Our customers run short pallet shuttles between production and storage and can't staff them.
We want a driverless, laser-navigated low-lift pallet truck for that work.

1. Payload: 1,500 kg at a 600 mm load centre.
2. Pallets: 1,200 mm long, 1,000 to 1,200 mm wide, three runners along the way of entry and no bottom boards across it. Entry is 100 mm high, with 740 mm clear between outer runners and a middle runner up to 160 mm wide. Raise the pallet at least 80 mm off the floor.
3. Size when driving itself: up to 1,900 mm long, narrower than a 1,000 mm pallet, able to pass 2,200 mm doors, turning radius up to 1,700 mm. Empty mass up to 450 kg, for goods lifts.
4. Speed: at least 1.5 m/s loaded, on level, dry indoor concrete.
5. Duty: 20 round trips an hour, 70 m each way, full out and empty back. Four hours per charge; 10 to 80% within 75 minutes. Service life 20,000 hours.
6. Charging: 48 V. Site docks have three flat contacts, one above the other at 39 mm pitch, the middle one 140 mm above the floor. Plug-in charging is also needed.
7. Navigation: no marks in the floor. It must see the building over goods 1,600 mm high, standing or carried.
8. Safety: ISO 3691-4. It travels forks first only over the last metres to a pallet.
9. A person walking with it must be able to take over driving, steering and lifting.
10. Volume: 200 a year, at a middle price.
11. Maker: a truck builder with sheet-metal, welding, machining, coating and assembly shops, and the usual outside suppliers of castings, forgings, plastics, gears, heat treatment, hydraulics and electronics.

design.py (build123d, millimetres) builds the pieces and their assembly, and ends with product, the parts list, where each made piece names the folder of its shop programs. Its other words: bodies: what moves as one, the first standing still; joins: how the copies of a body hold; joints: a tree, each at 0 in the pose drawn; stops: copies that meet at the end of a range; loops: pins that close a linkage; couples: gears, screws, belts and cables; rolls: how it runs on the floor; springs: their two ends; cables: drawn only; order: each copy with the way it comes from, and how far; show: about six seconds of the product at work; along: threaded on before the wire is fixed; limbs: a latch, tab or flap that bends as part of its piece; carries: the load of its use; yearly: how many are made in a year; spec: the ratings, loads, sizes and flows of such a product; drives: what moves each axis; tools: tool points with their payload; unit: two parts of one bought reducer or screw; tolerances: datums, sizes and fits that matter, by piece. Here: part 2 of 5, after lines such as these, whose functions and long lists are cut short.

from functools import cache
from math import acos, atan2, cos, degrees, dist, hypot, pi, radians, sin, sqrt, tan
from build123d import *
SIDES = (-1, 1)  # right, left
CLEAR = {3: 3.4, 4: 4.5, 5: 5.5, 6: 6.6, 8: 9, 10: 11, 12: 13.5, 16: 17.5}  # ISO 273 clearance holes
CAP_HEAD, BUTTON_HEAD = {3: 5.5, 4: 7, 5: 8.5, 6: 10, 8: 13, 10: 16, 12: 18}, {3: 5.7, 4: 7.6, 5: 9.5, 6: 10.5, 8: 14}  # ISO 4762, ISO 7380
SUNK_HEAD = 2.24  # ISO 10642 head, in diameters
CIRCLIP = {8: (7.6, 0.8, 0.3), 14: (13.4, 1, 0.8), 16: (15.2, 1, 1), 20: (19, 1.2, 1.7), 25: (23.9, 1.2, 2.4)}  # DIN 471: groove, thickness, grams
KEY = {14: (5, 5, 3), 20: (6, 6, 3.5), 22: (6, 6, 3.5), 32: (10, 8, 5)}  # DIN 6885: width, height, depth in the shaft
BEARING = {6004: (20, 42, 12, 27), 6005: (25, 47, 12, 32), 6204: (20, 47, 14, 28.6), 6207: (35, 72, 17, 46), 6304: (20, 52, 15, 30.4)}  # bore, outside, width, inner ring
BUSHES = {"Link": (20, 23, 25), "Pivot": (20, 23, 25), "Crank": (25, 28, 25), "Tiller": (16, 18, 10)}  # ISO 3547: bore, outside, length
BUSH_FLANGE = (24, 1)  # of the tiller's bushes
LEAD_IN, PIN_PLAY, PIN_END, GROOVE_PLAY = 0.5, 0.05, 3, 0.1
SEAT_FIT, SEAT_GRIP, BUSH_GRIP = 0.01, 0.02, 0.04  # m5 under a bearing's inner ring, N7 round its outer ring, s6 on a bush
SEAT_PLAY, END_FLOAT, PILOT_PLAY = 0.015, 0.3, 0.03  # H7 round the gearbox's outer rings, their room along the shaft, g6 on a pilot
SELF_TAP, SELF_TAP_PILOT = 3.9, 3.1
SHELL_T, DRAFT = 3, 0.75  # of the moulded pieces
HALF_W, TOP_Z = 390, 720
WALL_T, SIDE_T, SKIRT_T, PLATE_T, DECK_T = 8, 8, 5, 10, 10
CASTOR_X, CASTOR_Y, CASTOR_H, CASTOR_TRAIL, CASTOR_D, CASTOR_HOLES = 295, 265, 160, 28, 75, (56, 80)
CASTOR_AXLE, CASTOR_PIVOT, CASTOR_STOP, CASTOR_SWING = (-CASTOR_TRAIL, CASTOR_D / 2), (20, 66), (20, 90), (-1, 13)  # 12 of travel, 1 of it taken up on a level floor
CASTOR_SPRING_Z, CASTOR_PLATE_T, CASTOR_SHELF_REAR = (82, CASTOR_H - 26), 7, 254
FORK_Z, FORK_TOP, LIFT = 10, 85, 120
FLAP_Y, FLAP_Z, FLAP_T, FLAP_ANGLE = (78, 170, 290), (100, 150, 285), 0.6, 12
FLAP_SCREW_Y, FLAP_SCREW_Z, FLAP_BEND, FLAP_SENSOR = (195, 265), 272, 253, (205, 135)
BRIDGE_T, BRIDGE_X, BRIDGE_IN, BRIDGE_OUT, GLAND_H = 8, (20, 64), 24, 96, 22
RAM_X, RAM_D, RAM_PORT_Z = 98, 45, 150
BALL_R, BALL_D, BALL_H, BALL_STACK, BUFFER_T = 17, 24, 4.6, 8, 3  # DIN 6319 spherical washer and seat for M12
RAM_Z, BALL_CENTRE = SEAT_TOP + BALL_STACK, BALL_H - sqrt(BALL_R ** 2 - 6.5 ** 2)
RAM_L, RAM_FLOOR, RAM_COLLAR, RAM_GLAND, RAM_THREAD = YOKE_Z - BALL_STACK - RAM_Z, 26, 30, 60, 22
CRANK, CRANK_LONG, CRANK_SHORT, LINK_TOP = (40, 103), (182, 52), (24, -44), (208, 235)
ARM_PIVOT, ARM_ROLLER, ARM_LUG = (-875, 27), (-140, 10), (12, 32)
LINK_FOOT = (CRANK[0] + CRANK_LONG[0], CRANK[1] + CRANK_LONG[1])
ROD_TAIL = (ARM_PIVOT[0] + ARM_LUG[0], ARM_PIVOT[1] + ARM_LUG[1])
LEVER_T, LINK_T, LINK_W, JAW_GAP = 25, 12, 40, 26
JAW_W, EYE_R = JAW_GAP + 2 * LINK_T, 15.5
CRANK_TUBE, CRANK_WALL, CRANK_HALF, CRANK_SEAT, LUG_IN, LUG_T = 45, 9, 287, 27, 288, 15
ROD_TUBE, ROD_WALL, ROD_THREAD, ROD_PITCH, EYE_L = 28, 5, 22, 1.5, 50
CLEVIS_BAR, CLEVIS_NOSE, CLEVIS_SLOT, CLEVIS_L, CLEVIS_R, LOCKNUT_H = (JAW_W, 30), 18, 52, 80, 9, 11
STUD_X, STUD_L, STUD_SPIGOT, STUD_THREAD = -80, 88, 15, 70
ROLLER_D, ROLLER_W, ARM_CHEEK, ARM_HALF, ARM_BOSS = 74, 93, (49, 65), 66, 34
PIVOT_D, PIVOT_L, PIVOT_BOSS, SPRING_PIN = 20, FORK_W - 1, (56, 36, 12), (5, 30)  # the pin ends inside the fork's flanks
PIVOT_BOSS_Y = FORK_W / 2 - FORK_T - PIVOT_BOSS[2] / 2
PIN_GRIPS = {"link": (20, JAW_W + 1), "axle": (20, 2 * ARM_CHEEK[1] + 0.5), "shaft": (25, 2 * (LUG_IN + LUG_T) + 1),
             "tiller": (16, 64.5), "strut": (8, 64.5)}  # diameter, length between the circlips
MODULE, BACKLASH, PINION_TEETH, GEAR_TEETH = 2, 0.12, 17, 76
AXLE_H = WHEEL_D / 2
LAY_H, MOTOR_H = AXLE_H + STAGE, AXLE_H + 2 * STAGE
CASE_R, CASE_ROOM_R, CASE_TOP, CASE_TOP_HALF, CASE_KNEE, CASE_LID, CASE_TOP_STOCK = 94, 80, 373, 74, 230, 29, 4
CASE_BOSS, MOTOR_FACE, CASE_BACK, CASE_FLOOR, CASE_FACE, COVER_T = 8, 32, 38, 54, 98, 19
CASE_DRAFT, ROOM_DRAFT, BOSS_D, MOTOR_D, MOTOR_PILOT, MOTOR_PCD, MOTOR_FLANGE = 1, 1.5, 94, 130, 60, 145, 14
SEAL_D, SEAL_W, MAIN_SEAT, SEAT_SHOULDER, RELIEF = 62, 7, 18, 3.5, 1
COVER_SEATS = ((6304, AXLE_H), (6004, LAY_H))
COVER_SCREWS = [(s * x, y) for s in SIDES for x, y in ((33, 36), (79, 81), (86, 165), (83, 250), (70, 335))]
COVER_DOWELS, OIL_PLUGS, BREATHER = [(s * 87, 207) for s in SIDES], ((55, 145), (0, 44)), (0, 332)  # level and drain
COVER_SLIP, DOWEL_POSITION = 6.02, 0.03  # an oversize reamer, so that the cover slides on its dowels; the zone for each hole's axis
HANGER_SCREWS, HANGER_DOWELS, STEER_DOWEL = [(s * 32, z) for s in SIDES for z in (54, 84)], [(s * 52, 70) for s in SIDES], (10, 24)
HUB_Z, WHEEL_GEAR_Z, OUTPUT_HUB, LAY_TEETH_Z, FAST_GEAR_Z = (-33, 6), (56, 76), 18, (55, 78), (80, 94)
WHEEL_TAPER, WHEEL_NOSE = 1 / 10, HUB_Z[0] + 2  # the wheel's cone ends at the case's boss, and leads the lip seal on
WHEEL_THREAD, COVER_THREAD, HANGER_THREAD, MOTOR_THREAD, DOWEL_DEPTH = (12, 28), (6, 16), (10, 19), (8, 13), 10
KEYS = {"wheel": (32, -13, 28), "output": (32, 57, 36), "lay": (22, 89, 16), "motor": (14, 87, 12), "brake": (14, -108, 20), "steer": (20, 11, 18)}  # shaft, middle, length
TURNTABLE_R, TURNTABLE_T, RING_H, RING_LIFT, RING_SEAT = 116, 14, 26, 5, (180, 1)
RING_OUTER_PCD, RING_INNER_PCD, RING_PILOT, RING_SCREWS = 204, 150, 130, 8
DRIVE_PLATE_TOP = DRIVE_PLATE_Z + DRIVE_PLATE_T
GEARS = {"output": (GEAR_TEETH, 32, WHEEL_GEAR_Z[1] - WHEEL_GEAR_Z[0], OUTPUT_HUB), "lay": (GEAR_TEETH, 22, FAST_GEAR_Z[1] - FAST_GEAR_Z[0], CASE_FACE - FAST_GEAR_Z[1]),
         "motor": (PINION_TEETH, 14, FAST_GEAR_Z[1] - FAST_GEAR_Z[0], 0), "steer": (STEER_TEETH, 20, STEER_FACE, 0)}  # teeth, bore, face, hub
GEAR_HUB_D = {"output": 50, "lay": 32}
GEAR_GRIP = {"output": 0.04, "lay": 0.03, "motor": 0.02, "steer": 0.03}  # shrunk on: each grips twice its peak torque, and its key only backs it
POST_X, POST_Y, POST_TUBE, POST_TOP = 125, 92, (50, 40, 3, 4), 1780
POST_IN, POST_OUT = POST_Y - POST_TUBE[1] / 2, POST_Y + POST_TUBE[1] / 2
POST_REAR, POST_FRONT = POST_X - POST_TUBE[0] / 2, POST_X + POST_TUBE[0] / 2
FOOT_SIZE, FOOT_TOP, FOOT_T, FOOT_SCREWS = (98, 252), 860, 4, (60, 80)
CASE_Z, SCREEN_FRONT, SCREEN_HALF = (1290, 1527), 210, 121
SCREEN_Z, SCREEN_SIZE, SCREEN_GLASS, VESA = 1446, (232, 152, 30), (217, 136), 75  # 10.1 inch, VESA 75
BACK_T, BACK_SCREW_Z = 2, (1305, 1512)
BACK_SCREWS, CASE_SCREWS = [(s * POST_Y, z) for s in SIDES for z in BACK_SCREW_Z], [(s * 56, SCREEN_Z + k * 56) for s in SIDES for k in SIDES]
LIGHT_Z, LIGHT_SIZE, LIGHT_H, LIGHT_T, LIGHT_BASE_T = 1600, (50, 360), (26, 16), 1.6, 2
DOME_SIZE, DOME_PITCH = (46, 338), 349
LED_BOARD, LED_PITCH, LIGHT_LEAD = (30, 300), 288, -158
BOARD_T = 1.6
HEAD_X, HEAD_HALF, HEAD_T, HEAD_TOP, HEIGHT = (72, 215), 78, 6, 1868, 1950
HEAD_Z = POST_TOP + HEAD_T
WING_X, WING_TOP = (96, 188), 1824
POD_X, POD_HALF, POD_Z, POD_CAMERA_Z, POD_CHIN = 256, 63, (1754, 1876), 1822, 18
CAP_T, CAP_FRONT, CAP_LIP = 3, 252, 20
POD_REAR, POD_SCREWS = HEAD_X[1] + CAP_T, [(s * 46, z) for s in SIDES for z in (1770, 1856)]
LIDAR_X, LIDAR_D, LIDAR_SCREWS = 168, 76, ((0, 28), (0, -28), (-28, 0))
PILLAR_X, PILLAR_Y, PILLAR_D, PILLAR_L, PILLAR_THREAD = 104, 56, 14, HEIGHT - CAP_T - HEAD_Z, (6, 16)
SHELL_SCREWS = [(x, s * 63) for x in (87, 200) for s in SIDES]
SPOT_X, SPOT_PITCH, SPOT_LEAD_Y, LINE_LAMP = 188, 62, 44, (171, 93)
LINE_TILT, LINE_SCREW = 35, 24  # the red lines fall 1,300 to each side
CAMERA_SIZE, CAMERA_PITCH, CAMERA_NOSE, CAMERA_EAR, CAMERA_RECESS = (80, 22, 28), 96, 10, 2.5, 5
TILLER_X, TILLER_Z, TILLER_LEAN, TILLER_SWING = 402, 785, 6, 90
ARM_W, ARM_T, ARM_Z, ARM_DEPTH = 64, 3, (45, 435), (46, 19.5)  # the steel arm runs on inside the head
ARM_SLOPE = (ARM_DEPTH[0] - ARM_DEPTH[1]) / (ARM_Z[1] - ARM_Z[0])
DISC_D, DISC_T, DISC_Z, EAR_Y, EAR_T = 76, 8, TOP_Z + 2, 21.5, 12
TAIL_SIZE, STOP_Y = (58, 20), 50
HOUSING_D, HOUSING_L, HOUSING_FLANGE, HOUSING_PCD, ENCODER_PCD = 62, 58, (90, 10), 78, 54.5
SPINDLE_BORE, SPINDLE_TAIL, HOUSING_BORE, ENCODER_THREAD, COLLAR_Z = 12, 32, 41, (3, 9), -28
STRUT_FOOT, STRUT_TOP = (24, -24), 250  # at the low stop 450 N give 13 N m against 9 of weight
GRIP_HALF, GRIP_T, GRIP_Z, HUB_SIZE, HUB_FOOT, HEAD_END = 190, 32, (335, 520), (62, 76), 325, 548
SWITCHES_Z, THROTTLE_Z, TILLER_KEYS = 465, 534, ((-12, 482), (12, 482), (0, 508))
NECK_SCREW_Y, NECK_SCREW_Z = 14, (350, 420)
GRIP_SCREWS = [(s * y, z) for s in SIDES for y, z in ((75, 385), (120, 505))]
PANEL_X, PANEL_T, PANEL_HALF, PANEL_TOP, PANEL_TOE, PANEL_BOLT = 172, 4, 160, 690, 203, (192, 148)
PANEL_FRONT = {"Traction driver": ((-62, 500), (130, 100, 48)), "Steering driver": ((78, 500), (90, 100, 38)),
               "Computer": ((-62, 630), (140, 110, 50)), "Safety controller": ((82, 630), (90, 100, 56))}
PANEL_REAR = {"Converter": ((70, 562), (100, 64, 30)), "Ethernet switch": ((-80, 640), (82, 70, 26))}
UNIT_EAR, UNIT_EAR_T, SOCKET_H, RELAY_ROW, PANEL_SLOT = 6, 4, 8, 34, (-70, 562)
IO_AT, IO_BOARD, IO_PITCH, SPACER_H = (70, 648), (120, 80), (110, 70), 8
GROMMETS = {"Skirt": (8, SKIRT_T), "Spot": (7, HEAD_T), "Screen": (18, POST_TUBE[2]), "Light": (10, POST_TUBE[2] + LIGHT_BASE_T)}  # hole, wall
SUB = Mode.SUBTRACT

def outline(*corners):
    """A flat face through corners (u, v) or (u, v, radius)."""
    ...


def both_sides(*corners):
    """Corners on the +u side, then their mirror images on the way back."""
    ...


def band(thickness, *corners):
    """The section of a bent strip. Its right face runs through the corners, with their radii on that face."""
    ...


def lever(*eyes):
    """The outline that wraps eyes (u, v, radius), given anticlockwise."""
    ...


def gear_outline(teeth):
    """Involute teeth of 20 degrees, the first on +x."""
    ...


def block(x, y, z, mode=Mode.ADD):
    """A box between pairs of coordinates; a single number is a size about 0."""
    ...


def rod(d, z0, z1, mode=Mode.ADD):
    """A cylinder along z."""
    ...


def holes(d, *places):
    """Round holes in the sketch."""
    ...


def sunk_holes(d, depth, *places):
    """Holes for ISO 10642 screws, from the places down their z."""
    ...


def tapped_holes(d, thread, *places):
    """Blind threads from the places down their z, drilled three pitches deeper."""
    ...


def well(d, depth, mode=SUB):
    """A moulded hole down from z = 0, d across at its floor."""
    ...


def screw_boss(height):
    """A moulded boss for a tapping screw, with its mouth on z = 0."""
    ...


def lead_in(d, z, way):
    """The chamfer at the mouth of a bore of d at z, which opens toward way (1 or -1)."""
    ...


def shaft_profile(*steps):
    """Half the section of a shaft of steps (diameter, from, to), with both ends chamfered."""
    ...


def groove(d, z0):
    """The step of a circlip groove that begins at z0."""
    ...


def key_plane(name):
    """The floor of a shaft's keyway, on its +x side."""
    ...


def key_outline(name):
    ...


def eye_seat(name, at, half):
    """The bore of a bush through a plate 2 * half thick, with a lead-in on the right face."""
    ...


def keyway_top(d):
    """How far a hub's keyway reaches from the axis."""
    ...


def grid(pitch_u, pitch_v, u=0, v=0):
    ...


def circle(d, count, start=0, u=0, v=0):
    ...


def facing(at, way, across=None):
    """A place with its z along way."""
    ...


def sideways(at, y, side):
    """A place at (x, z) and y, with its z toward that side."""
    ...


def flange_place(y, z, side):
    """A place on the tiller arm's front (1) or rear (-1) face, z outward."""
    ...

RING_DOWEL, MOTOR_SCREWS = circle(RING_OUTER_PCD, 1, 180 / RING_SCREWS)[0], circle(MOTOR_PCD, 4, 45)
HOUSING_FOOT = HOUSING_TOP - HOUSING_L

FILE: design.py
def pallet_flap(side):
    """A spring leaf that the pallet presses toward a proximity switch."""
    (inner, step, outer), (low, middle, top) = FLAP_Y, FLAP_Z
    with BuildPart() as flap:
        with BuildSketch(Plane.XZ):
            add(band(FLAP_T, (-(FLAP_BEND - low + 5) * tan(radians(FLAP_ANGLE)), low - 5), (0, FLAP_BEND, 5 + FLAP_T), (0, top)))
        extrude(amount=outer + 5, both=True)
        with BuildSketch(Plane.YZ):
            add(outline(*[(side * y, z, 4) for y, z in ((inner, low), (outer, low), (outer, top), (step, top), (step, middle), (inner, middle))]))
            holes(CLEAR[5], *[(side * y, FLAP_SCREW_Z) for y in FLAP_SCREW_Y])
        extrude(amount=60, both=True, mode=Mode.INTERSECT)
    return flap.part


def make_right_pallet_flap():
    return pallet_flap(-1)


def make_left_pallet_flap():
    return pallet_flap(1)


# Linkage

def make_crank_tube():
    with BuildPart() as tube:
        rod(CRANK_TUBE, -CRANK_HALF, CRANK_HALF)
        rod(CRANK_TUBE - 2 * CRANK_WALL, -CRANK_HALF, CRANK_HALF, SUB)
        for s in SIDES:
            rod(BUSHES["Crank"][1], s * (CRANK_HALF - CRANK_SEAT), s * CRANK_HALF, SUB)
            lead_in(BUSHES["Crank"][1], s * CRANK_HALF, s)
    return tube.part


def make_crank_plate():
    """Its short arm keeps the clevis 6.5 from the tube, clear of the 5 mm fillets."""
    with BuildPart() as plate:
        with BuildSketch(Plane.XZ):
            add(lever((0, 0, 34), (*CRANK_SHORT, LINK_W / 2), (*CRANK_LONG, LINK_W / 2)))
            holes(CRANK_TUBE + 0.4, (0, 0))
        extrude(amount=LEVER_T / 2, both=True)
        for eye in (CRANK_SHORT, CRANK_LONG):
            eye_seat("Link", eye, LEVER_T / 2)
    return plate.part


def make_link():
    length = dist(LINK_TOP, LINK_FOOT)
    with BuildPart() as link:
        with BuildSketch(Plane.XZ):
            SlotCenterToCenter(length, LINK_W)
            holes(PIN_GRIPS["link"][0], *[(s * length / 2, 0) for s in SIDES])
        extrude(amount=LINK_T / 2, both=True)
    return link.part


def make_rod_eye():
    """Its waist clears the roller arm's boss when the forks are up."""
    with BuildPart() as eye:
        with BuildSketch(Plane.XZ):
            Circle(EYE_R)
            add(outline(*[(u, v) for v, u in both_sides((9, 0), (9, 30), (13, 42), (13, EYE_L))][::-1]))
        extrude(amount=LEVER_T / 2, both=True)
        eye_seat("Link", (0, 0), LEVER_T / 2)
    return eye.part


def make_rod_tube():
    with BuildPart() as tube:
        with BuildSketch():
            Circle(ROD_TUBE / 2)
            Circle(ROD_TUBE / 2 - ROD_WALL, mode=SUB)
        extrude(amount=STUD_X - ROD_TAIL[0] - EYE_L)
    return tube.part


def stud_steps():
    return (ROD_TUBE - 2 * ROD_WALL - 0.4, -STUD_SPIGOT, 0), (ROD_THREAD, 0, STUD_L)


def make_rod_stud():
    with BuildPart() as stud:
        with BuildSketch(Plane.XZ):
            add(shaft_profile(*stud_steps()))
        revolve(axis=Axis.Z)
    return stud.part


def clevis_slot():
    with BuildSketch() as slot:
        with Locations((-CLEVIS_SLOT, 0)):
            RectangleRounded(CLEVIS_L, JAW_GAP, CLEVIS_R, align=(Align.MIN, Align.CENTER))
    return slot.sketch


def make_clevis():
    with BuildPart() as clevis:
        block((-CLEVIS_L, CLEVIS_NOSE), *CLEVIS_BAR)
        extrude(clevis_slot(), amount=CLEVIS_BAR[1], both=True, mode=SUB)
        with Locations(sideways((0, 0), 0, 1)):
            rod(PIN_GRIPS["link"][0], -JAW_W, JAW_W, SUB)
        with Locations(facing((0, 0, 0), (-1, 0, 0))):
            rod(ROD_THREAD, CLEVIS_SLOT - CLEVIS_R, CLEVIS_L, SUB)
    return clevis.part


def roller_arm_casting():
    lug_r, boss_r = EYE_R, ARM_BOSS / 2
    with BuildPart() as arm:
        with Locations(facing((0, 0, 0), (0, 1, 0), (-1, 0, 0))):
            rod(ARM_BOSS, -ARM_HALF, ARM_HALF)
        with BuildSketch(*[Plane.XZ.offset(s * sum(ARM_CHEEK) / 2) for s in SIDES]):
            add(lever((0, 0, boss_r), (*ARM_ROLLER, 18)))
        extrude(amount=(ARM_CHEEK[1] - ARM_CHEEK[0]) / 2, both=True)
        with BuildSketch(*[Plane.XZ.offset(s * (JAW_W + JAW_GAP) / 4) for s in SIDES]):
            add(lever((*ARM_LUG, lug_r), (-34, 4, 4), (0, -6, 10), (ARM_LUG[0] + lug_r - 6, 0, 6)))
        extrude(amount=(JAW_W - JAW_GAP) / 4, both=True)
        block((-80, 0), 2 * ARM_CHEEK[0], (-4, 8))
    return arm.part


def make_roller_arm():
    casting = roller_arm_casting()
    with BuildPart() as arm:
        add(casting)
        for at, d in (((0, 0), BUSHES["Pivot"][1]), (ARM_ROLLER, PIN_GRIPS["axle"][0]), (ARM_LUG, PIN_GRIPS["link"][0])):
            with Locations(sideways(at, 0, 1)):
                rod(d, -ARM_HALF, ARM_HALF, SUB)
    return arm.part


def pin_steps(name):
    """Steps of a ground pin with a circlip groove at each end. The rollers' axle carries ball bearings, so it has no play."""
    d, grip = PIN_GRIPS[name]
    size = d if name == "axle" else d - PIN_PLAY
    neck, start, end = groove(d, grip / 2)
    return (size, -end - PIN_END, -end), (neck, -end, -start), (size, -start, start), (neck, start, end), (size, end, end + PIN_END)


def pin(name):
    with BuildPart() as part:
        with BuildSketch(Plane.XZ):
            add(shaft_profile(*pin_steps(name)))
        revolve(axis=Axis.Z)
    return part.part


def make_link_pin():
    return pin("link")


def pivot_steps():
    return ((PIVOT_D - PIN_PLAY, -PIVOT_L / 2, PIVOT_L / 2),)


def make_pivot_pin():
    with BuildPart() as part:
        with BuildSketch(Plane.XZ):
            add(shaft_profile(*pivot_steps()))
        revolve(axis=Axis.Z)
        with Locations(sideways((0, PIVOT_BOSS_Y), 0, 1)):
            rod(SPRING_PIN[0], -PIVOT_D, PIVOT_D, SUB)
    return part.part


def make_roller_axle():
    return pin("axle")


def make_long_shaft():
    return pin("shaft")


def make_tiller_pin():
    return pin("tiller")


def make_strut_pin():
    return pin("strut")


# Drive unit

def case_outline(r, top, top_half):
    with BuildSketch() as face:
        with BuildLine():
            Polyline((r, AXLE_H), (r, CASE_KNEE), (top_half, top), (-top_half, top), (-r, CASE_KNEE), (-r, AXLE_H))
            ThreePointArc((-r, AXLE_H), (0, AXLE_H - r), (r, AXLE_H))
        make_face()
        fillet(face.vertices().filter_by_position(Axis.Y, CASE_KNEE - 1, CASE_KNEE + 1), r)
        fillet(face.vertices().group_by(Axis.Y)[-1], 14)
    return face.sketch


def gear_case_casting(stock=0):
    """The casting, with its top unmachined, and stock on the cover's face and the motor's pad."""
    with BuildPart() as case:
        with BuildSketch(Plane.XY.offset(CASE_BACK)):
            add(case_outline(CASE_R, CASE_TOP + CASE_TOP_STOCK, CASE_TOP_HALF))
        extrude(amount=CASE_FACE + stock - CASE_BACK, taper=CASE_DRAFT)
        with BuildSketch(Plane.XY.offset(CASE_FLOOR)):
            add(case_outline(CASE_ROOM_R, CASE_TOP - CASE_LID, CASE_TOP_HALF - 12))
        room = extrude(amount=CASE_FACE + 10 - CASE_FLOOR, taper=-ROOM_DRAFT, mode=Mode.PRIVATE)
        add(room.fillet(1.5, room.edges().group_by(Axis.Z)[0]), mode=SUB)
        with Locations((0, AXLE_H, (CASE_BOSS + CASE_BACK) / 2)):
            Cone(BOSS_D / 2 - (CASE_BACK - CASE_BOSS) * tan(radians(2)), BOSS_D / 2, CASE_BACK - CASE_BOSS)
        with BuildSketch(Plane.XY.offset(CASE_BACK)):
            with Locations((0, MOTOR_H)):
                RectangleRounded(MOTOR_D, MOTOR_D, 12)
        extrude(amount=MOTOR_FACE - stock - CASE_BACK, taper=2)
    return case.part


def make_gear_case():
    casting = gear_case_casting()
    _, small_d, small_w, _ = BEARING[6004]
    main_d = BEARING[6207][1]
    with BuildPart() as case:
        add(casting)
        block(300, (CASE_TOP, CASE_TOP + 10), 300, SUB)
        with Locations((0, AXLE_H)):
            rod(SEAL_D, 0, CASE_FLOOR, SUB)
            lead_in(SEAL_D, CASE_BOSS, -1)
            rod(main_d + SEAT_PLAY, MAIN_SEAT, CASE_FLOOR, SUB)
            lead_in(main_d, CASE_FLOOR, 1)
        with Locations((0, LAY_H)):
            rod(small_d + SEAT_PLAY, CASE_FLOOR - small_w, CASE_FLOOR, SUB)
            rod(small_d - 2 * SEAT_SHOULDER, CASE_FLOOR - small_w - RELIEF, CASE_FLOOR, SUB)
            lead_in(small_d, CASE_FLOOR, 1)
        with Locations((0, MOTOR_H)):
            rod(MOTOR_PILOT, 0, CASE_FLOOR, SUB)
        tapped_holes(*MOTOR_THREAD, *[facing((x, MOTOR_H + y, MOTOR_FACE), (0, 0, -1)) for x, y in MOTOR_SCREWS])
        tapped_holes(*COVER_THREAD, *[(x, y, CASE_FACE) for x, y in COVER_SCREWS])
        with Locations(*COVER_DOWELS):
            rod(6, CASE_FACE - DOWEL_DEPTH, CASE_FACE, SUB)
            rod(5.7, CASE_BACK, CASE_FACE, SUB)
        tapped_holes(*HANGER_THREAD, *[facing((x, CASE_TOP, z), (0, 1, 0)) for x, z in HANGER_SCREWS])
        with Locations(*[facing((x, CASE_TOP, z), (0, 1, 0)) for x, z in HANGER_DOWELS]):
            rod(STEER_DOWEL[0], -STEER_DOWEL[1] / 2, 0, SUB)
            rod(STEER_DOWEL[0] - 0.3, -STEER_DOWEL[1] / 2 - 2, 0, SUB)
    return case.part


def cover_outline():
    return case_outline(CASE_R, CASE_TOP - 0.5, CASE_TOP_HALF)


def make_gear_cover():
    """Sealed to the case with liquid gasket, as are the motor's flange and the plugs. Its seats leave both shafts their end float."""
    with BuildPart() as cover:
        with BuildSketch():
            add(cover_outline())
            holes(COVER_SLIP, *COVER_DOWELS)
            holes(12, *OIL_PLUGS, BREATHER)
        extrude(amount=COVER_T)
        for size, height in COVER_SEATS:
            _, seat_d, seat_w, _ = BEARING[size]
            with Locations((0, height)):
                rod(seat_d + SEAT_PLAY, 0, seat_w + END_FLOAT, SUB)
                rod(seat_d - 2 * SEAT_SHOULDER, 0, seat_w + END_FLOAT + RELIEF, SUB)
                lead_in(seat_d, 0, -1)
        sunk_holes(6, COVER_T, *[(x, y, COVER_T) for x, y in COVER_SCREWS])
    return cover.part


def taper_d(z):
    return BEARING[6207][0] + SEAT_FIT - (CASE_BOSS - z) * WHEEL_TAPER


def wheel_shaft_steps():
    """The cone lies between the first two steps."""
    seat_end, shoulder = MAIN_SEAT + BEARING[6207][2], WHEEL_GEAR_Z[0] - OUTPUT_HUB
    return ((taper_d(WHEEL_NOSE + 1), WHEEL_NOSE, WHEEL_NOSE + 1), (taper_d(CASE_BOSS), CASE_BOSS, seat_end), (42, seat_end, shoulder), (32, shoulder, WHEEL_GEAR_Z[1]),
            (26, WHEEL_GEAR_Z[1], CASE_FACE), (20 + SEAT_FIT, CASE_FACE, CASE_FACE + BEARING[6304][2]))


def make_wheel_shaft():
    with BuildPart() as shaft:
        with BuildSketch(Plane.XZ):
            add(shaft_profile(*wheel_shaft_steps()))
        revolve(axis=Axis.Z)
        tapped_holes(*WHEEL_THREAD, facing((0, 0, WHEEL_NOSE), (0, 0, -1)))
        for name in ("wheel", "output"):
            extrude(key_plane(name) * key_outline(name), amount=10, mode=SUB)
    return shaft.part


def layshaft_steps():
    width = BEARING[6004][2]
    return ((20 + SEAT_FIT, CASE_FLOOR - width, CASE_FLOOR), (26, CASE_FLOOR, LAY_TEETH_Z[0]), (MODULE * (PINION_TEETH + 2), *LAY_TEETH_Z), (28, LAY_TEETH_Z[1], FAST_GEAR_Z[0]),
            (22, FAST_GEAR_Z[0], CASE_FACE - 0.5), (20 + SEAT_FIT, CASE_FACE - 0.5, CASE_FACE + width))


def make_layshaft():
    """The second stage's pinion is cut on it."""
    steps = [(26 if (z0, z1) == LAY_TEETH_Z else d, z0, z1) for d, z0, z1 in layshaft_steps()]
    with BuildPart() as shaft:
        for d, z0, z1 in steps:
            rod(d, z0, z1)
        chamfer([shaft.edges().sort_by(Axis.Z)[k] for k in (0, -1)], LEAD_IN)
        extrude(Plane.XY.offset(LAY_TEETH_Z[0]) * gear_outline(PINION_TEETH), amount=LAY_TEETH_Z[1] - LAY_TEETH_Z[0])
        extrude(key_plane("lay") * key_outline("lay"), amount=10, mode=SUB)
    return shaft.part

def gear(name):
    teeth, bore, face, hub = GEARS[name]
    with BuildPart() as part:
        extrude(gear_outline(teeth), amount=face)
        if hub:
            rod(GEAR_HUB_D[name], face, face + hub)
        rod(bore - GEAR_GRIP[name], 0, face + hub, SUB)
        lead_in(bore, 0, -1)
        lead_in(bore, face + hub, 1)
        block((0, keyway_top(bore)), KEY[bore][0], (0, face + hub), SUB)
    return part.part


def make_output_gear():
    return gear("output")


def make_lay_gear():
    return gear("lay")


def make_motor_pinion():
    return gear("motor")


def make_steering_pinion():
    return gear("steer")


def turntable_blank(stock):
    """With stock on both faces."""
    with BuildPart() as table:
        with BuildSketch(Plane.XY.offset(-stock)):
            Circle(TURNTABLE_R)
            with Locations((0, 10)):  # the drive's cables
                RectangleRounded(116, 70, 25, mode=SUB)
        extrude(amount=TURNTABLE_T + 2 * stock)
    return table.part


def make_turntable():
    """Ground flat, and dowelled to the gear case. One more dowel sets which way round the slewing ring goes on."""
    blank = turntable_blank(0)
    with BuildPart() as table:
        add(blank)
        for d, places in ((8, circle(RING_OUTER_PCD, RING_SCREWS)), (STEER_DOWEL[0], [RING_DOWEL, *[(x, -z) for x, z in HANGER_DOWELS]])):
            with Locations(*places):
                rod(d, 0, TURNTABLE_T, SUB)
        sunk_holes(10, TURNTABLE_T, *[(x, -z, TURNTABLE_T) for x, z in HANGER_SCREWS])
    return table.part


# Post

def make_post_foot():
    with BuildPart() as foot:
        with BuildSketch():
            RectangleRounded(FOOT_SIZE[0] - 2 * FOOT_T, FOOT_SIZE[1] - 2 * FOOT_T, FOOT_T + 1)
            holes(10, *grid(*FOOT_SCREWS))
            holes(32, *[(0, s * POST_Y) for s in SIDES])
            holes(12, (0, 0))  # vents the closed box
        extrude(amount=PLATE_T)
    return foot.part


def make_foot_wall():
    with BuildPart() as wall:
        with BuildSketch():
            add(band(FOOT_T, *both_sides((FOOT_SIZE[1] / 2, 0), (FOOT_SIZE[1] / 2, FOOT_SIZE[0] / 2, 2 * FOOT_T))))
        extrude(amount=FOOT_TOP - FOOT_T - TOP_Z)
    return wall.part


def make_foot_lid():
    with BuildPart() as lid:
        with BuildSketch():
            RectangleRounded(*FOOT_SIZE, 2 * FOOT_T)
            with Locations(*[(0, s * POST_Y) for s in SIDES]):
                RectangleRounded(POST_TUBE[0] + 0.3, POST_TUBE[1] + 0.3, POST_TUBE[3], mode=SUB)
        extrude(amount=FOOT_T)
    return lid.part


def make_post_tube():
    """Its +y face looks outward and carries a light bar."""
    depth, width, wall, corner = POST_TUBE
    with BuildPart() as tube:
        with BuildSketch(Plane.XY.offset(TOP_Z + PLATE_T)):
            RectangleRounded(depth, width, corner)
            RectangleRounded(depth - 2 * wall, width - 2 * wall, corner - wall, mode=SUB)
        extrude(amount=POST_TOP - TOP_Z - PLATE_T)
        for d, z, side in (*[(3, LIGHT_Z + s * pitch / 2, 1) for pitch in (LED_PITCH, DOME_PITCH) for s in SIDES], (GROMMETS["Light"][0], LIGHT_Z + LIGHT_LEAD, 1), (GROMMETS["Screen"][0], SCREEN_Z, -1)):
            with Locations(sideways((0, z), 0, side)):
                rod(d, 0, width, SUB)
        with Locations(*[facing((0, 0, z), (1, 0, 0)) for z in BACK_SCREW_Z]):
            rod(3, -depth, depth, SUB)
    return tube.part


def make_head_plate():
    half = [(HEAD_X[0], HEAD_HALF), (WING_X[0], HEAD_HALF, 3), (WING_X[0], POST_OUT + 2, 4), (WING_X[1], POST_OUT + 2, 4), (WING_X[1], HEAD_HALF, 3), (HEAD_X[1], HEAD_HALF, 8)]
    with BuildPart() as plate:
        with BuildSketch():
            add(outline(*half, *[(x, -y, *r) for x, y, *r in reversed(half)]))
            holes(28, *[(POST_X, s * (POST_Y - 2)) for s in SIDES])
            holes(CLEAR[5], *[(LIDAR_X + x, y) for x, y in LIDAR_SCREWS])
            holes(CLEAR[6], *[(PILLAR_X, s * PILLAR_Y) for s in SIDES])
            holes(4, *SHELL_SCREWS, *[(SPOT_X, s * SPOT_PITCH / 2) for s in SIDES], *[(LINE_LAMP[0], s * (LINE_LAMP[1] - LINE_SCREW)) for s in SIDES])
            holes(8, *[(LINE_LAMP[0], s * LINE_LAMP[1]) for s in SIDES])
            holes(GROMMETS["Spot"][0], (SPOT_X, SPOT_LEAD_Y))
        extrude(amount=HEAD_T)
    return plate.part


def head_body(inset):
    """The head's middle, and its shoulders over the tubes."""
    with BuildPart() as body:
        with BuildSketch(Plane.XY.offset(HEAD_Z)):
            with Locations((sum(WING_X) / 2, 0)):
                RectangleRounded(WING_X[1] - WING_X[0] - 2 * inset, 2 * (POST_OUT + 2 - inset), 5 - inset)
        extrude(amount=WING_TOP - HEAD_Z, taper=DRAFT)
        with BuildSketch(Plane.YZ):
            add(outline(*both_sides((POST_OUT + 10, HEAD_Z), (POST_OUT + 10, HEAD_Z + 12 - 1.1 * inset), (HEAD_HALF - 4, WING_TOP - 1.1 * inset))))
        extrude(amount=HEAD_X[1], mode=Mode.INTERSECT)
        with BuildSketch(Plane.XY.offset(HEAD_Z)):
            with Locations((sum(HEAD_X) / 2, 0)):
                RectangleRounded(HEAD_X[1] - HEAD_X[0] - 2 * inset, 2 * (HEAD_HALF - inset), 8 - inset)
        extrude(amount=HEAD_TOP - HEAD_Z - inset, taper=DRAFT)
        fillet(body.faces().sort_by(Axis.Z)[-1].edges(), 4.5 - inset)
        with Locations(*[(x, y, HEAD_TOP) for x, y in SHELL_SCREWS]):
            well(8.5 + 2 * inset, HEAD_TOP - HEAD_Z - SHELL_T + inset)
    return body.part


def make_head_shell():
    outside, room = head_body(0), head_body(SHELL_T)
    with BuildPart() as shell:
        add(outside)
        add(room, mode=SUB)
        with BuildSketch(Plane.YZ.offset(HEAD_X[1] - 5)):  # open toward the pod
            add(outline(*both_sides((POD_HALF - 5, HEAD_Z), (POD_HALF - 7, HEAD_TOP - 5, 4))))
        extrude(amount=5, mode=SUB)
        for d, places in ((CLEAR[4], SHELL_SCREWS), (LIDAR_D + 2, [(LIDAR_X, 0)]), (PILLAR_D + 1, [(PILLAR_X, s * PILLAR_Y) for s in SIDES])):
            with Locations(*places):
                rod(d, HEAD_Z, HEAD_TOP, SUB)
    return shell.part


def pod_outline(inset):
    with BuildSketch() as face:
        with Locations((0, sum(POD_Z) / 2)):
            RectangleRounded(2 * (POD_HALF - inset), POD_Z[1] - POD_Z[0] - 2 * inset, 10 - inset)
    return face.sketch


def make_pod_back():
    with BuildPart() as back:
        with BuildSketch(Plane.YZ):
            add(pod_outline(0))
            holes(CLEAR[4], *POD_SCREWS)
            with Locations((0, POD_CAMERA_Z)):
                SlotOverall(CAMERA_PITCH + 12, 30, mode=SUB)
        extrude(amount=CAP_T)
    return back.part


def pod_body(inset):
    """Its chin slopes back."""
    with BuildPart() as body:
        extrude(Plane.YZ.offset(POD_REAR) * pod_outline(inset), amount=POD_X - POD_REAR - inset, taper=DRAFT)
        split(bisect_by=Plane((POD_X, 0, POD_Z[0] + 32), z_dir=(cos(radians(POD_CHIN)), 0, -sin(radians(POD_CHIN)))).offset(-inset), keep=Keep.BOTTOM)
        fillet(body.edges().filter_by(lambda edge: edge.bounding_box().min.X > POD_REAR + 1), 6 - inset)
    return body.part


def make_camera_pod():
    outside, room = pod_body(0), pod_body(SHELL_T)
    window = facing((POD_X, 0, POD_CAMERA_Z), (1, 0, 0), (0, 1, 0))
    with BuildPart() as pod:
        with Locations(*[facing((POD_REAR, y, z), (1, 0, 0)) for y, z in POD_SCREWS], *[window * Pos(s * CAMERA_PITCH / 2, 0, -CAMERA_NOSE - CAMERA_RECESS) for s in SIDES]):
            screw_boss(POD_X - POD_REAR)
        add(room, mode=Mode.INTERSECT)
        add(outside - room)
        with BuildSketch(Plane(window)):
            RectangleRounded(CAMERA_SIZE[0] + 1, CAMERA_SIZE[1] + 1, 6.5)
        extrude(amount=-SHELL_T, mode=SUB)
    return pod.part


def make_lidar_cap():
    """Shields the lidar. Its lips end above the window on all sides, so that the lidar also sees back over the load."""
    rear, corner = HEAD_X[0] - CAP_T, 2 * CAP_T
    with BuildPart() as cap:
        with BuildSketch(Plane.XZ):
            add(band(CAP_T, (CAP_FRONT, HEIGHT - CAP_LIP), (CAP_FRONT, HEIGHT, corner), (rear, HEIGHT, corner), (rear, HEIGHT - CAP_LIP)))
        extrude(amount=HEAD_HALF - corner - 2, both=True)
        with BuildSketch(Plane.YZ.offset(rear + corner + 2)):
            add(band(CAP_T, *both_sides((HEAD_HALF, HEIGHT - CAP_LIP), (HEAD_HALF, HEIGHT, corner))))
        extrude(amount=CAP_FRONT - rear - 2 * corner - 4)
        with Locations(*[(PILLAR_X, s * PILLAR_Y) for s in SIDES]):
            rod(CLEAR[6], HEIGHT - CAP_T, HEIGHT, SUB)
    return cap.part


def make_cap_pillar():
    with BuildPart() as pillar:
        with BuildSketch(Plane.XZ):
            add(shaft_profile((PILLAR_D, 0, PILLAR_L)))
        revolve(axis=Axis.Z)
        tapped_holes(*PILLAR_THREAD, Pos(0, 0, PILLAR_L), Rot(180, 0, 0))
    return pillar.part


def screen_case_body(inset):
    """With the screen's recess, and the wells that core its four bosses."""
    floor = SCREEN_FRONT - SCREEN_SIZE[2]
    with BuildPart() as body:
        with BuildSketch(Plane.YZ.offset(POST_REAR)):
            with Locations((0, sum(CASE_Z) / 2)):
                RectangleRounded(2 * (SCREEN_HALF - inset), CASE_Z[1] - CASE_Z[0] - 2 * inset, 6 - inset)
        extrude(amount=SCREEN_FRONT - POST_REAR - inset, taper=DRAFT)
        with BuildSketch(Plane.YZ.offset(floor - inset)):
            with Locations((0, SCREEN_Z)):
                RectangleRounded(SCREEN_SIZE[0] + 0.6 + 2 * inset, SCREEN_SIZE[1] + 0.6 + 2 * inset, 2 + inset)
        extrude(amount=SCREEN_SIZE[2] + inset, taper=-DRAFT, mode=SUB)
        with Locations(*[facing((floor, y, z), (1, 0, 0)) for y, z in CASE_SCREWS]):
            well(*((10, floor - POST_REAR) if inset else (6, floor - POST_REAR - 16)))
    return body.part


def make_screen_case():
    """A box in front of the post; its top and bottom go on between the tubes."""
    outside, room, floor = screen_case_body(0), screen_case_body(SHELL_T), SCREEN_FRONT - SCREEN_SIZE[2]
    with BuildPart() as case:
        add(outside)
        add(room, mode=SUB)
        with BuildSketch(Plane.XY.offset(CASE_Z[0])):
            for s in SIDES:
                add(outline(*[(x, s * y) for x, y in ((POST_REAR, POST_IN - 1.2), (POST_FRONT, POST_IN - 0.2), (POST_FRONT, SCREEN_HALF), (POST_REAR, SCREEN_HALF))]))
        extrude(amount=CASE_Z[1] - CASE_Z[0], dir=(0, 0, 1), mode=SUB)
        with Locations(facing((POST_REAR, 0, 0), (1, 0, 0), (0, 1, 0))):
            with Locations(*CASE_SCREWS):
                rod(SELF_TAP_PILOT, 0, 13, SUB)
            for d, places in ((CLEAR[4], grid(VESA, VESA, 0, SCREEN_Z)), (30, [(0, SCREEN_Z)])):
                with Locations(*places):
                    rod(d, 0, floor - POST_REAR, SUB)
    return case.part


def make_screen_back():
    with BuildPart() as back:
        with BuildSketch(Plane.YZ):
            with Locations((0, sum(CASE_Z) / 2)):
                RectangleRounded(2 * POST_OUT, CASE_Z[1] - CASE_Z[0], 4)
            holes(CLEAR[3], *BACK_SCREWS)
            holes(CLEAR[4], *CASE_SCREWS)
        extrude(amount=BACK_T)
    return back.part


def make_light_base():
    with BuildPart() as base:
        with BuildSketch():
            RectangleRounded(*LIGHT_SIZE, 2)
            holes(CLEAR[3], *[(0, s * pitch / 2) for pitch in (LED_PITCH, DOME_PITCH) for s in SIDES])
            holes(GROMMETS["Light"][0], (0, LIGHT_LEAD))
        extrude(amount=LIGHT_BASE_T)
    return base.part


def diffuser_body(inset):
    """A bar that is deepest at its lower end, on the sheet that it is drawn from."""
    slope = atan2(LIGHT_H[0] - LIGHT_H[1], LIGHT_SIZE[1])
    with BuildPart() as body:
        with BuildSketch(Plane.XY.offset(-5)):
            RectangleRounded(DOME_SIZE[0] - 2 * inset, DOME_SIZE[1] - 2 * inset, 12 - inset)
        extrude(amount=LIGHT_H[0] + 10, taper=5)
        split(bisect_by=Plane((0, 0, sum(LIGHT_H) / 2 - inset), z_dir=(0, sin(slope), cos(slope))), keep=Keep.BOTTOM)
        fillet(body.faces().sort_by(Axis.Z)[-1].edges(), 7 - inset)
        block(LIGHT_SIZE[0] + 40, LIGHT_SIZE[1] + 40, (-10, LIGHT_T - inset))
        fillet(body.faces().filter_by(Plane.XY).sort_by(Axis.Z)[-1].inner_wires()[0].edges(), 1.5 + inset)
    return body.part


def make_light_diffuser():
    outside, room = diffuser_body(0), diffuser_body(LIGHT_T)
    with BuildPart() as diffuser:
        add(outside)
        add(room, mode=SUB)
        block(LIGHT_SIZE[0] - 1, LIGHT_SIZE[1] - 1, (0, 2 * LIGHT_H[0]), Mode.INTERSECT)
        with GridLocations(0, DOME_PITCH, 1, 2):
            rod(CLEAR[3], 0, LIGHT_T, SUB)
    return diffuser.part


def make_led_board():
    with BuildPart() as board:
        with BuildSketch():
            Rectangle(*LED_BOARD)
            holes(3.2, *[(0, s * LED_PITCH / 2) for s in SIDES])
        extrude(amount=BOARD_T)
    return board.part


# Tiller

def make_tiller_housing():
    seat_d, seat_w = BEARING[6005][1] - SEAT_GRIP, BEARING[6005][2]
    with BuildPart() as housing:
        with BuildSketch(Plane.XZ):
            add(outline((seat_d / 2, 0), (HOUSING_D / 2, 0), (HOUSING_D / 2, HOUSING_L - HOUSING_FLANGE[1]), (HOUSING_FLANGE[0] / 2, HOUSING_L - HOUSING_FLANGE[1]), (HOUSING_FLANGE[0] / 2, HOUSING_L),
                        (seat_d / 2, HOUSING_L), (seat_d / 2, HOUSING_L - seat_w), (HOUSING_BORE / 2, HOUSING_L - seat_w), (HOUSING_BORE / 2, seat_w), (seat_d / 2, seat_w)))
        revolve(axis=Axis.Z)
        lead_in(seat_d, 0, -1)
        lead_in(seat_d, HOUSING_L, 1)
        with Locations(*circle(HOUSING_PCD, 4, 45)):
            rod(6, HOUSING_L - HOUSING_FLANGE[1], HOUSING_L, SUB)
        tapped_holes(*ENCODER_THREAD, *[facing((x, y, 0), (0, 0, -1)) for x, y in circle(ENCODER_PCD, 2, 90)])
    return housing.part


def spindle_steps():
    """From the foot of the housing."""
    neck, _, width = groove(25, 0)
    shoulder = DISC_Z - HOUSING_FOOT
    return ((20, -SPINDLE_TAIL, -5), (25 + SEAT_FIT, -5, -width), (neck, -width, 0), (25 + SEAT_FIT, 0, HOUSING_L), (31, HOUSING_L, shoulder), (25, shoulder, shoulder + DISC_T - 2))


def make_tiller_spindle():
    with BuildPart() as spindle:
        with BuildSketch(Plane.XZ):
            add(shaft_profile(*spindle_steps()))
        revolve(axis=Axis.Z)
        rod(SPINDLE_BORE, -SPINDLE_TAIL, 2 * HOUSING_L, SUB)
    return spindle.part


def make_tiller_disc():
    """Its tail meets the stops on the deck."""
    with BuildPart() as disc:
        with BuildSketch():
            Circle(DISC_D / 2)
            RectangleRounded(*TAIL_SIZE, 3, align=(Align.MAX, Align.CENTER))
            holes(25.3, (0, 0))
        extrude(amount=DISC_T)
    return disc.part


def make_tiller_ear():
    """Its nose stops the arm just above level, and its heel stops it upright, so no hand force reaches the gas spring."""
    foot = DISC_Z + DISC_T - TILLER_Z
    low, high = (Vector(ARM_DEPTH[0] + reach, ARM_Z[0]).rotate(Axis.Z, TILLER_LEAN - TILLER_SWING) for reach in (8, -22))
    heel = [Vector(reach - ARM_DEPTH[0], ARM_Z[0] - 0.15).rotate(Axis.Z, TILLER_LEAN) for reach in (14, -4)]
    with BuildPart() as ear:
        with BuildSketch(Plane.XZ):
            add(outline((-25, foot), (25, foot), (low.X, low.Y, 3), (high.X, high.Y, 20), (20, 21, 19), (-20, 21, 8), *[(p.X, p.Y, 3) for p in heel], (-32, -10, 30)))
            holes(BUSHES["Tiller"][1], (0, 0))
            holes(8, STRUT_FOOT)
        extrude(amount=EAR_T / 2, both=True)
    return ear.part


def arm_half_body(inset):
    with BuildPart() as body:
        with BuildSketch(Plane.XZ):
            add(outline(*both_sides(*[(depth - inset * hypot(1, ARM_SLOPE), z) for depth, z in zip(ARM_DEPTH, ARM_Z)])))
        extrude(amount=-(ARM_W / 2 - inset))
        fillet(body.edges().group_by(Axis.Y)[-1].sort_by(SortBy.LENGTH)[-2:], 2 * ARM_T - inset)
    return body.part


def make_arm_half():
    """Two are welded face to face into the tapered arm."""
    outside, room = arm_half_body(0), arm_half_body(ARM_T)
    tongue = ARM_DEPTH[0] - 2 * ARM_T - 1
    with BuildPart() as half:
        add(outside)
        add(room, mode=SUB)
        with BuildSketch(Plane.XZ.offset(-ARM_W / 2)):
            Circle(tongue)
            Rectangle(2 * tongue, ARM_Z[0], align=(Align.CENTER, Align.MIN))
        extrude(amount=ARM_T)
        for d, z in ((16, 0), (8, STRUT_TOP)):
            with Locations(sideways((0, z), 0, 1)):
                rod(d, 0, ARM_W, SUB)
        with Locations(*[flange_place(NECK_SCREW_Y, z, s) for z in NECK_SCREW_Z for s in SIDES]):
            rod(5, -ARM_T - 1, 0, SUB)
            lead_in(5, 0, 1)
    return half.part


def neck_wells(inset):
    """Their floors lie on the arm's sloping face."""
    with BuildPart() as wells:
        with Locations(*[facing((HUB_SIZE[0] / 2, s * NECK_SCREW_Y, z), (1, 0, 0)) for z in NECK_SCREW_Z for s in SIDES]):
            well(11 + 2 * inset, GRIP_T / 2, Mode.ADD)
        split(bisect_by=Plane(flange_place(0, HUB_FOOT, 1)).offset(SHELL_T - inset))
    return wells.part


@cache
def head_half(inset):
    """The front half of the tiller's head: two grip loops on a hub, which is screwed over the arm's end."""
    (low, top), wells = GRIP_Z, neck_wells(inset)
    with BuildSketch(Plane.YZ) as loops:
        add(outline(*both_sides((30, low, 40), (GRIP_HALF, low + 85, 70), (GRIP_HALF - 14, top, 50))))
        for s in SIDES:
            add(outline(*[(s * y, z, r) for y, z, r in ((48, low + 92, 15), (GRIP_HALF - 34, low + 103, 20), (GRIP_HALF - 43, top - 30, 22), (48, top - 30, 15))]), mode=SUB)
        if inset:
            offset(amount=-inset)
    with BuildSketch(Plane.YZ) as hub:
        with Locations((0, HUB_FOOT + inset)):
            RectangleRounded(HUB_SIZE[1] - 2 * inset, HEAD_END - HUB_FOOT - 2 * inset, 15 - inset, align=(Align.CENTER, Align.MIN))
    with BuildPart() as half:
        for face, depth in ((loops, GRIP_T / 2), (hub, HUB_SIZE[0] / 2)):
            solid = extrude(face.sketch, amount=depth - inset, dir=(1, 0, 0), taper=2 * DRAFT, mode=Mode.PRIVATE)
            add(solid.fillet(12 - inset, solid.faces().sort_by(Axis.X)[-1].edges()))
        add(wells, mode=SUB)
    return half.part


def head_shell_half(boss_d):
    outside, room, depth = head_half(0), head_half(SHELL_T), flange_place(0, HUB_FOOT, 1).position.X + 0.3
    with BuildPart() as shell:
        with Locations(*[facing((0, y, z), (1, 0, 0)) for y, z in GRIP_SCREWS]):
            Cone(boss_d / 2, boss_d / 2 + GRIP_T * tan(radians(DRAFT)), GRIP_T, align=(Align.CENTER, Align.CENTER, Align.MIN))
        add(room, mode=Mode.INTERSECT)
        add(outside - room)
        with BuildSketch(Plane.XY.offset(HUB_FOOT)):  # the arm's way in
            add(outline(*[(u, v, *r) for v, u, *r in both_sides((ARM_W / 2 + 0.7, 0), (ARM_W / 2 + 0.3, depth, 2 * ARM_T))][::-1]))
        extrude(amount=15, mode=SUB)
        with Locations(*[facing((0, s * NECK_SCREW_Y, z), (1, 0, 0)) for z in NECK_SCREW_Z for s in SIDES]):
            rod(6, 0, HUB_SIZE[0] / 2, SUB)
        with Locations(sideways((0, THROTTLE_Z), 0, 1)):
            rod(8.6, -HUB_SIZE[1] / 2, HUB_SIZE[1] / 2, SUB)
        rod(16, HEAD_END - 5, HEAD_END, SUB)  # the belly button's stem
    return shell.part


def grip_wells():
    with BuildPart() as wells:
        with Locations(*[facing((GRIP_T / 2, y, z), (1, 0, 0)) for y, z in GRIP_SCREWS]):
            well(8.5, GRIP_T / 2 - SHELL_T, Mode.ADD)
    return wells.part


def make_front_head_shell():
    half, wells = head_shell_half(13), grip_wells()
    with BuildPart() as shell:
        add(half)
        add(wells, mode=SUB)
        with Locations(*[facing((0, y, z), (1, 0, 0)) for y, z in GRIP_SCREWS]):
            rod(CLEAR[4], 0, SHELL_T, SUB)
    return shell.part


def make_rear_head_shell():
    half = head_shell_half(8)
    with BuildPart() as shell:
        add(half.mirror(Plane.YZ))
        with Locations(*[facing((0, y, z), (1, 0, 0)) for y, z in GRIP_SCREWS]):
            well(SELF_TAP_PILOT - 0.2, GRIP_T / 2 - SHELL_T)
        with Locations(*[facing((0, y, z), (-1, 0, 0)) for y, z in TILLER_KEYS]):
            rod(17, 0, HUB_SIZE[0], SUB)
    return shell.part


# Electrics

def unit_screws(units):
    return [(u + s * (size[0] / 2 + UNIT_EAR), v) for (u, v), size in units.values() for s in SIDES]


def make_electrical_panel():
    with BuildPart() as panel:
        with BuildSketch(Plane.XZ):
            add(band(PANEL_T, (PANEL_X, PANEL_TOP), (PANEL_X, DRIVE_PLATE_TOP, 2 * PANEL_T), (PANEL_TOE, DRIVE_PLATE_TOP)))
        extrude(amount=PANEL_HALF, both=True)
        with BuildSketch(Plane.YZ.offset(PANEL_X)):
            with Locations(*unit_screws(PANEL_FRONT), *unit_screws(PANEL_REAR)):
                Circle(4 / 2)
            with Locations(*grid(*IO_PITCH, *IO_AT)):
                Circle(4.2 / 2)  # clinch standoffs
            with Locations(PANEL_SLOT):  # cables between its two faces
                SlotOverall(130, 20)
        extrude(amount=PANEL_T, mode=SUB)
        with Locations(*[(PANEL_BOLT[0], s * PANEL_BOLT[1]) for s in SIDES]):
            rod(CLEAR[8], DRIVE_PLATE_TOP, DRIVE_PLATE_TOP + PANEL_T, SUB)
    return panel.part


def make_io_board():
    with BuildPart() as board:
        with BuildSketch():
            Rectangle(*IO_BOARD)
            holes(3.2, *grid(*IO_PITCH))
        extrude(amount=BOARD_T)
    return board.part


# Standard parts

# Screws and nuts of the drive, steering, lift, castors and tiller go in with medium threadlocker
SCREWS = {"Ram foot screw": ("ISO4762", 12, 70), "Ram head screw": ("ISO4762", 12, 70), "Flap screw": ("ISO7380", 5, 10), "Pallet camera screw": ("ISO4762", 4, 12),
          "Cover screw": ("ISO10642", 6, 30), "Motor screw": ("ISO4762", 8, 25), "Hanger screw": ("ISO10642", 10, 30), "Wheel screw": ("ISO4762", 12, 30),
          "Brake screw": ("ISO4762", 5, 40), "Encoder screw": ("ISO4762", 3, 8), "Turntable screw": ("ISO4762", 8, 30), "Ring screw": ("ISO4762", 8, 30),
          "Gearbox screw": ("ISO4762", 6, 20), "Servo screw": ("ISO4762", 5, 16), "Pinion screw": ("ISO4762", 6, 16), "Castor screw": ("ISO4762", 8, 16),
          "Pack screw": ("ISO4762", 8, 25), "Battery screw": ("ISO4762", 8, 12), "Shelf screw": ("ISO4762", 4, 12), "Unit screw": ("ISO7380", 4, 8),
          "Panel bolt": ("ISO4762", 8, 16), "Board screw": ("ISO4762", 3, 6), "Contact screw": ("ISO4762", 5, 12), "Scanner screw": ("ISO4762", 4, 12),
          "Hood screw": ("ISO7380", 6, 12), "Deck screw": ("ISO7380", 8, 20), "Housing screw": ("ISO10642", 6, 20), "Tiller encoder screw": ("ISO4762", 3, 30),
          "Neck screw": ("ISO7380", 5, 8), "Swivel stop": ("ISO4762", 8, 10), "Diffuser screw": ("ISO7380", 3, 8), "Post screw": ("ISO4762", 10, 20), "Screen screw": ("ISO4762", 4, 10), "Back screw": ("ISO7380", 3, 6),
          "Light screw": ("ISO4762", 3, 8), "Lidar screw": ("ISO4762", 5, 12), "Pillar screw": ("ISO7380", 6, 16), "Port screw": ("ISO7380", 4, 10), "Shell screw": ("ISO4762", 4, 8),
          "Hatch screw": ("ISO10642", 6, 16), "Earth screw": ("ISO7380", 6, 8), "Lamp screw": ("ISO4762", 4, 8),
          "Spot screw": ("ISO4762", 4, 8), "Camera screw": ("TAPPING", SELF_TAP, 13), "Case screw": ("TAPPING", SELF_TAP, 13), "Pod screw": ("TAPPING", SELF_TAP, 13), "Grip screw": ("TAPPING", SELF_TAP, 13)}


@cache
def screw(name):
    standard, d, length = SCREWS[name]
    r, tip = d / 2, min(0.12 * d, 0.6)
    shank = [(0, -length), (r - tip, -length), (r, tip - length)]
    if standard == "ISO4762":
        top, head = d, [(r, 0), (CAP_HEAD[d] / 2, 0), (CAP_HEAD[d] / 2, 0.9 * d), (CAP_HEAD[d] / 2 - 0.1 * d, d)]
    elif standard == "ISO7380":
        top, head = 0.55 * d, [(r, 0), (BUTTON_HEAD[d] / 2, 0), (BUTTON_HEAD[d] / 2, 0.08 * d), (0.45 * BUTTON_HEAD[d], 0.22 * d), (0.2 * BUTTON_HEAD[d], 0.55 * d)]
    elif standard == "ISO10642":
        top, head = 0, [(r, r - SUNK_HEAD * r), (SUNK_HEAD * r, 0)]
    else:
        shank = [(0, -length), (0.4, -length), (r, 0.8 * d - length)]
        top, head = 3.2, [(r, 0), (3.7, 0), (3.7, 1.9), (2.45, 3.2)]
    with BuildPart() as part:
        with BuildSketch(Plane.XZ):
            Polygon(*shank, *head, (0, top), align=None)
        revolve(axis=Axis.Z)
        with BuildSketch(Plane.XY.offset(top)):
            RegularPolygon(0.31 * d, 6, major_radius=False)
        extrude(amount=-0.35 * d, mode=SUB)
    return part.part


@cache
def nut(d, across, height):
    with BuildPart() as part:
        with BuildSketch():
            RegularPolygon(across / 2, 6, major_radius=False)
            holes(d, (0, 0))
        extrude(amount=height)
    return part.part


@cache
def washer(bore, outside, height):
    with BuildPart() as part:
        rod(outside, 0, height)
        rod(bore, 0, height, SUB)
    return part.part


@cache
def dowel(d, length):
    with BuildPart() as part:
        rod(d, 0, length)
        chamfer(part.edges().filter_by(GeomType.CIRCLE), 0.1 * d)
    return part.part


def grommet(name):
    """z = 0 is the outer face of the wall."""
    d, t = GROMMETS[name]
    with BuildPart() as part:
        rod(d, -t, 0)
        for z in (0, -t - 1):
            rod(d + 2, z, z + 1)
        rod(d - 3, -t - 1, 1, SUB)
    return part.part


def make_gland():
    with BuildPart() as gland:
        with BuildSketch():
            RegularPolygon(7.5, 6, major_radius=False)
        extrude(amount=3.5)
        rod(12, -8, 5.5)
        rod(16.7, 5.5, GLAND_H)
        fillet(gland.edges().sort_by(Axis.Z)[-1], 4)
        rod(6, -8, GLAND_H, SUB)
    return gland.part


def make_spindle_liner():
    with BuildPart() as liner:
        rod(SPINDLE_BORE + 0.04, -10, 0)
        rod(18, 0, 3)
        rod(SPINDLE_BORE - 3, -10, 3, SUB)
    return liner.part


@cache
def circlip(d):
    bore, thickness, _ = CIRCLIP[d]
    width = 0.9 + 0.08 * d
    with BuildPart() as part:
        with BuildSketch():
            Circle(bore / 2 + width)
            with Locations((bore / 2 + width / 2, 0)):
                Rectangle(2 * width, 3 * width)
                Rectangle(3 * width, width / 2, mode=SUB)
            holes(bore, (0, 0))
        extrude(amount=thickness)
    return part.part


@cache
def bush(name):
    """z = 0 is the face of the eye that it is pressed into."""
    bore, outside, length = BUSHES[name]
    flange, lip = BUSH_FLANGE if name == "Tiller" else (0, 0)
    with BuildPart() as part:
        rod(outside + BUSH_GRIP, lip - length, 0)
        chamfer(part.edges().sort_by(Axis.Z)[0], LEAD_IN)
        if lip:
            rod(flange, 0, lip)
        rod(bore, -length, lip, SUB)
    return part.part


def make_ball_washer():
    """Its flat face lies on z = 0."""
    with BuildPart() as ball:
        with Locations((0, 0, BALL_CENTRE)):
            Sphere(BALL_R)
        rod(BALL_D, 0, BALL_H, Mode.INTERSECT)
        rod(13, 0, BALL_H, SUB)
    return ball.part


def make_ball_seat():
    """Its cone of 120 degrees rests on the washer."""
    apex, slope = BALL_CENTRE + BALL_R / sin(radians(60)), tan(radians(30))
    with BuildPart() as seat:
        with BuildSketch(Plane.XZ):
            add(outline(*[(r, apex - r * slope) for r in (7.1, 11)], (BALL_D / 2, apex - 11 * slope), (BALL_D / 2, BALL_STACK), (7.1, BALL_STACK)))
        revolve(axis=Axis.Z)
    return seat.part


def make_breather():
    with BuildPart() as breather:
        with BuildSketch():
            RegularPolygon(8.5, 6, major_radius=False)
        extrude(amount=7)
        rod(12, -10, 0)
        rod(4, -10, 3, SUB)
    return breather.part


@cache
def key(name):
    with BuildPart() as part:
        extrude(key_outline(name), amount=KEY[KEYS[name][0]][1])
    return part.part


def inner_ring(size):
    bore, _, width, ring = BEARING[size]
    return washer(bore, ring, width)


def outer_ring(size):
    _, outside, width, ring = BEARING[size]
    return washer(ring + 0.1, outside, width)


def deep_groove_ring(size, outer):
    """A ring of the wheel shaft's bearings."""
    _, _, width, ring = BEARING[size]
    blank, gap = (outer_ring(size), 0.05) if outer else (inner_ring(size), 0)
    with BuildPart() as part:
        add(blank)
        with BuildSketch(Plane.XZ):
            with Locations((ring / 2, width / 2)):
                Rectangle(width / 2 + 2 * gap, width / 2 + 2 * gap)
        revolve(axis=Axis.Z, mode=SUB if outer else Mode.ADD)
    return part.part


def set_screw(d, length):
    with BuildPart() as part:
        rod(d, -length, 0)
        with BuildSketch():
            RegularPolygon(d / 4, 6, major_radius=False)
        extrude(amount=-0.4 * d, mode=SUB)
    return part.part


def make_eye_bolt():
    with BuildPart() as eye:  # DIN 580 M16
        rod(16, -27, 0)
        rod(35, 0, 10)
        with Locations(Pos(0, 0, 32) * Rot(0, 90, 0)):
            Torus(24.5, 7)
    return eye.part


# Bought units: wheels, hydraulics and drives

def make_guide_stud():
    with BuildPart() as stud:
        rod(16, -30, 0)
        rod(34, 0, 5)
        rod(30, 5, 25)
        rod(16, 25, 26.8)  # the axial roller, which runs on the channel's web
    return stud.part

def make_guide_roller():
    return washer(30.1, 52.5, 19.6)


def make_load_roller():
    _, seat_d, seat_w, _ = BEARING[6204]
    with BuildPart() as roller:
        rod(ROLLER_D, -ROLLER_W / 2, ROLLER_W / 2)
        fillet(roller.edges().filter_by(GeomType.CIRCLE), 4)
        rod(seat_d - 6, -ROLLER_W / 2, ROLLER_W / 2, SUB)
        for s in SIDES:
            rod(seat_d - SEAT_GRIP, s * (ROLLER_W / 2 - seat_w), s * ROLLER_W / 2, SUB)
    return roller.part


def make_castor_plate():
    with BuildPart() as plate:
        with BuildSketch(Plane.XY.offset(CASTOR_H)):
            RectangleRounded(CASTOR_HOLES[0] + 20, CASTOR_HOLES[1] + 20, 10)
            holes(CLEAR[8], *grid(*CASTOR_HOLES))
        extrude(amount=-CASTOR_PLATE_T)
        rod(64, CASTOR_H - 16, CASTOR_H - CASTOR_PLATE_T)
        rod(20, CASTOR_H - 27, CASTOR_H - 16)
        rod(30, CASTOR_H - 30, CASTOR_H - 26.1)
    return plate.part


def make_castor_fork():
    """Carries the arm's pivot, a pin that ends the arm's swing, and the spring's upper seat."""
    under, crown = CASTOR_SPRING_Z[1], CASTOR_H - 16.1
    with BuildPart() as fork:
        rod(72, under, crown)
        with Locations((-CASTOR_TRAIL, 0)):
            rod(26, under, crown)
            rod(11, under - 6, under)
        with BuildSketch(*[Plane.XZ.offset(s * 26.5) for s in SIDES]):
            add(outline((-20, under), (11, 55, 9), (32, 55, 10), (32, 100, 20), (20, under)))
        extrude(amount=2.5, both=True)
        for d, place in ((10, CASTOR_PIVOT), (8, CASTOR_STOP)):
            with Locations(sideways(place, 0, 1)):
                rod(d, -24, 24)
        rod(20.2, under, crown, SUB)
    return fork.part


def make_castor_arm():
    """The fork's stop pin stands in its large hole."""
    seat, reach = CASTOR_SPRING_Z[0], Vector(CASTOR_STOP) - Vector(CASTOR_PIVOT)
    low, middle = (Vector(CASTOR_PIVOT) + reach.rotate(Axis.Z, angle) for angle in (CASTOR_SWING[0], sum(CASTOR_SWING) / 2))
    with BuildPart() as arm:
        with BuildSketch(*[Plane.XZ.offset(s * 21.25) for s in SIDES]):
            add(lever((*CASTOR_AXLE, 11), (*CASTOR_PIVOT, 10), (middle.X, middle.Y, 11), (-CASTOR_TRAIL - 8, seat - 4, 4)))
            holes(10.1, CASTOR_PIVOT)
            holes(8 + 2 * (low - middle).length, middle)
        extrude(amount=2.5, both=True)
        with Locations((-CASTOR_TRAIL, 0)):
            block(22, 42, (seat - 4, seat))
            rod(11, seat, seat + 6)
        with Locations(sideways(CASTOR_AXLE, 0, 1)):
            rod(12, -23.75, 23.75)
    return arm.part


def make_castor_wheel():
    with BuildPart() as wheel:
        rod(CASTOR_D, -17.5, 17.5)
        fillet(wheel.edges().filter_by(GeomType.CIRCLE), 5)
        rod(24, -18.3, 18.3)
        rod(12.1, -20, 20, SUB)
    return wheel.part


def make_ram_barrel():
    gland = RAM_COLLAR + 10 + LIFT
    with BuildPart() as barrel:
        rod(58, 0, gland + RAM_GLAND)
        with Locations(sideways((0, RAM_PORT_Z - RAM_Z), 0, 1)):
            rod(20, 0, 45)
            rod(6, 0, 45, SUB)
        rod(RAM_D + 5, RAM_FLOOR, gland, SUB)
        rod(RAM_D + 0.1, gland, gland + RAM_GLAND, SUB)
        rod(12, 0, RAM_THREAD, SUB)
    return barrel.part


def make_ram():
    with BuildPart() as ram:
        rod(RAM_D, RAM_FLOOR, RAM_L)
        rod(RAM_D + 4.8, RAM_COLLAR, RAM_COLLAR + 10)
        rod(12, RAM_L - RAM_THREAD, RAM_L, SUB)
    return ram.part
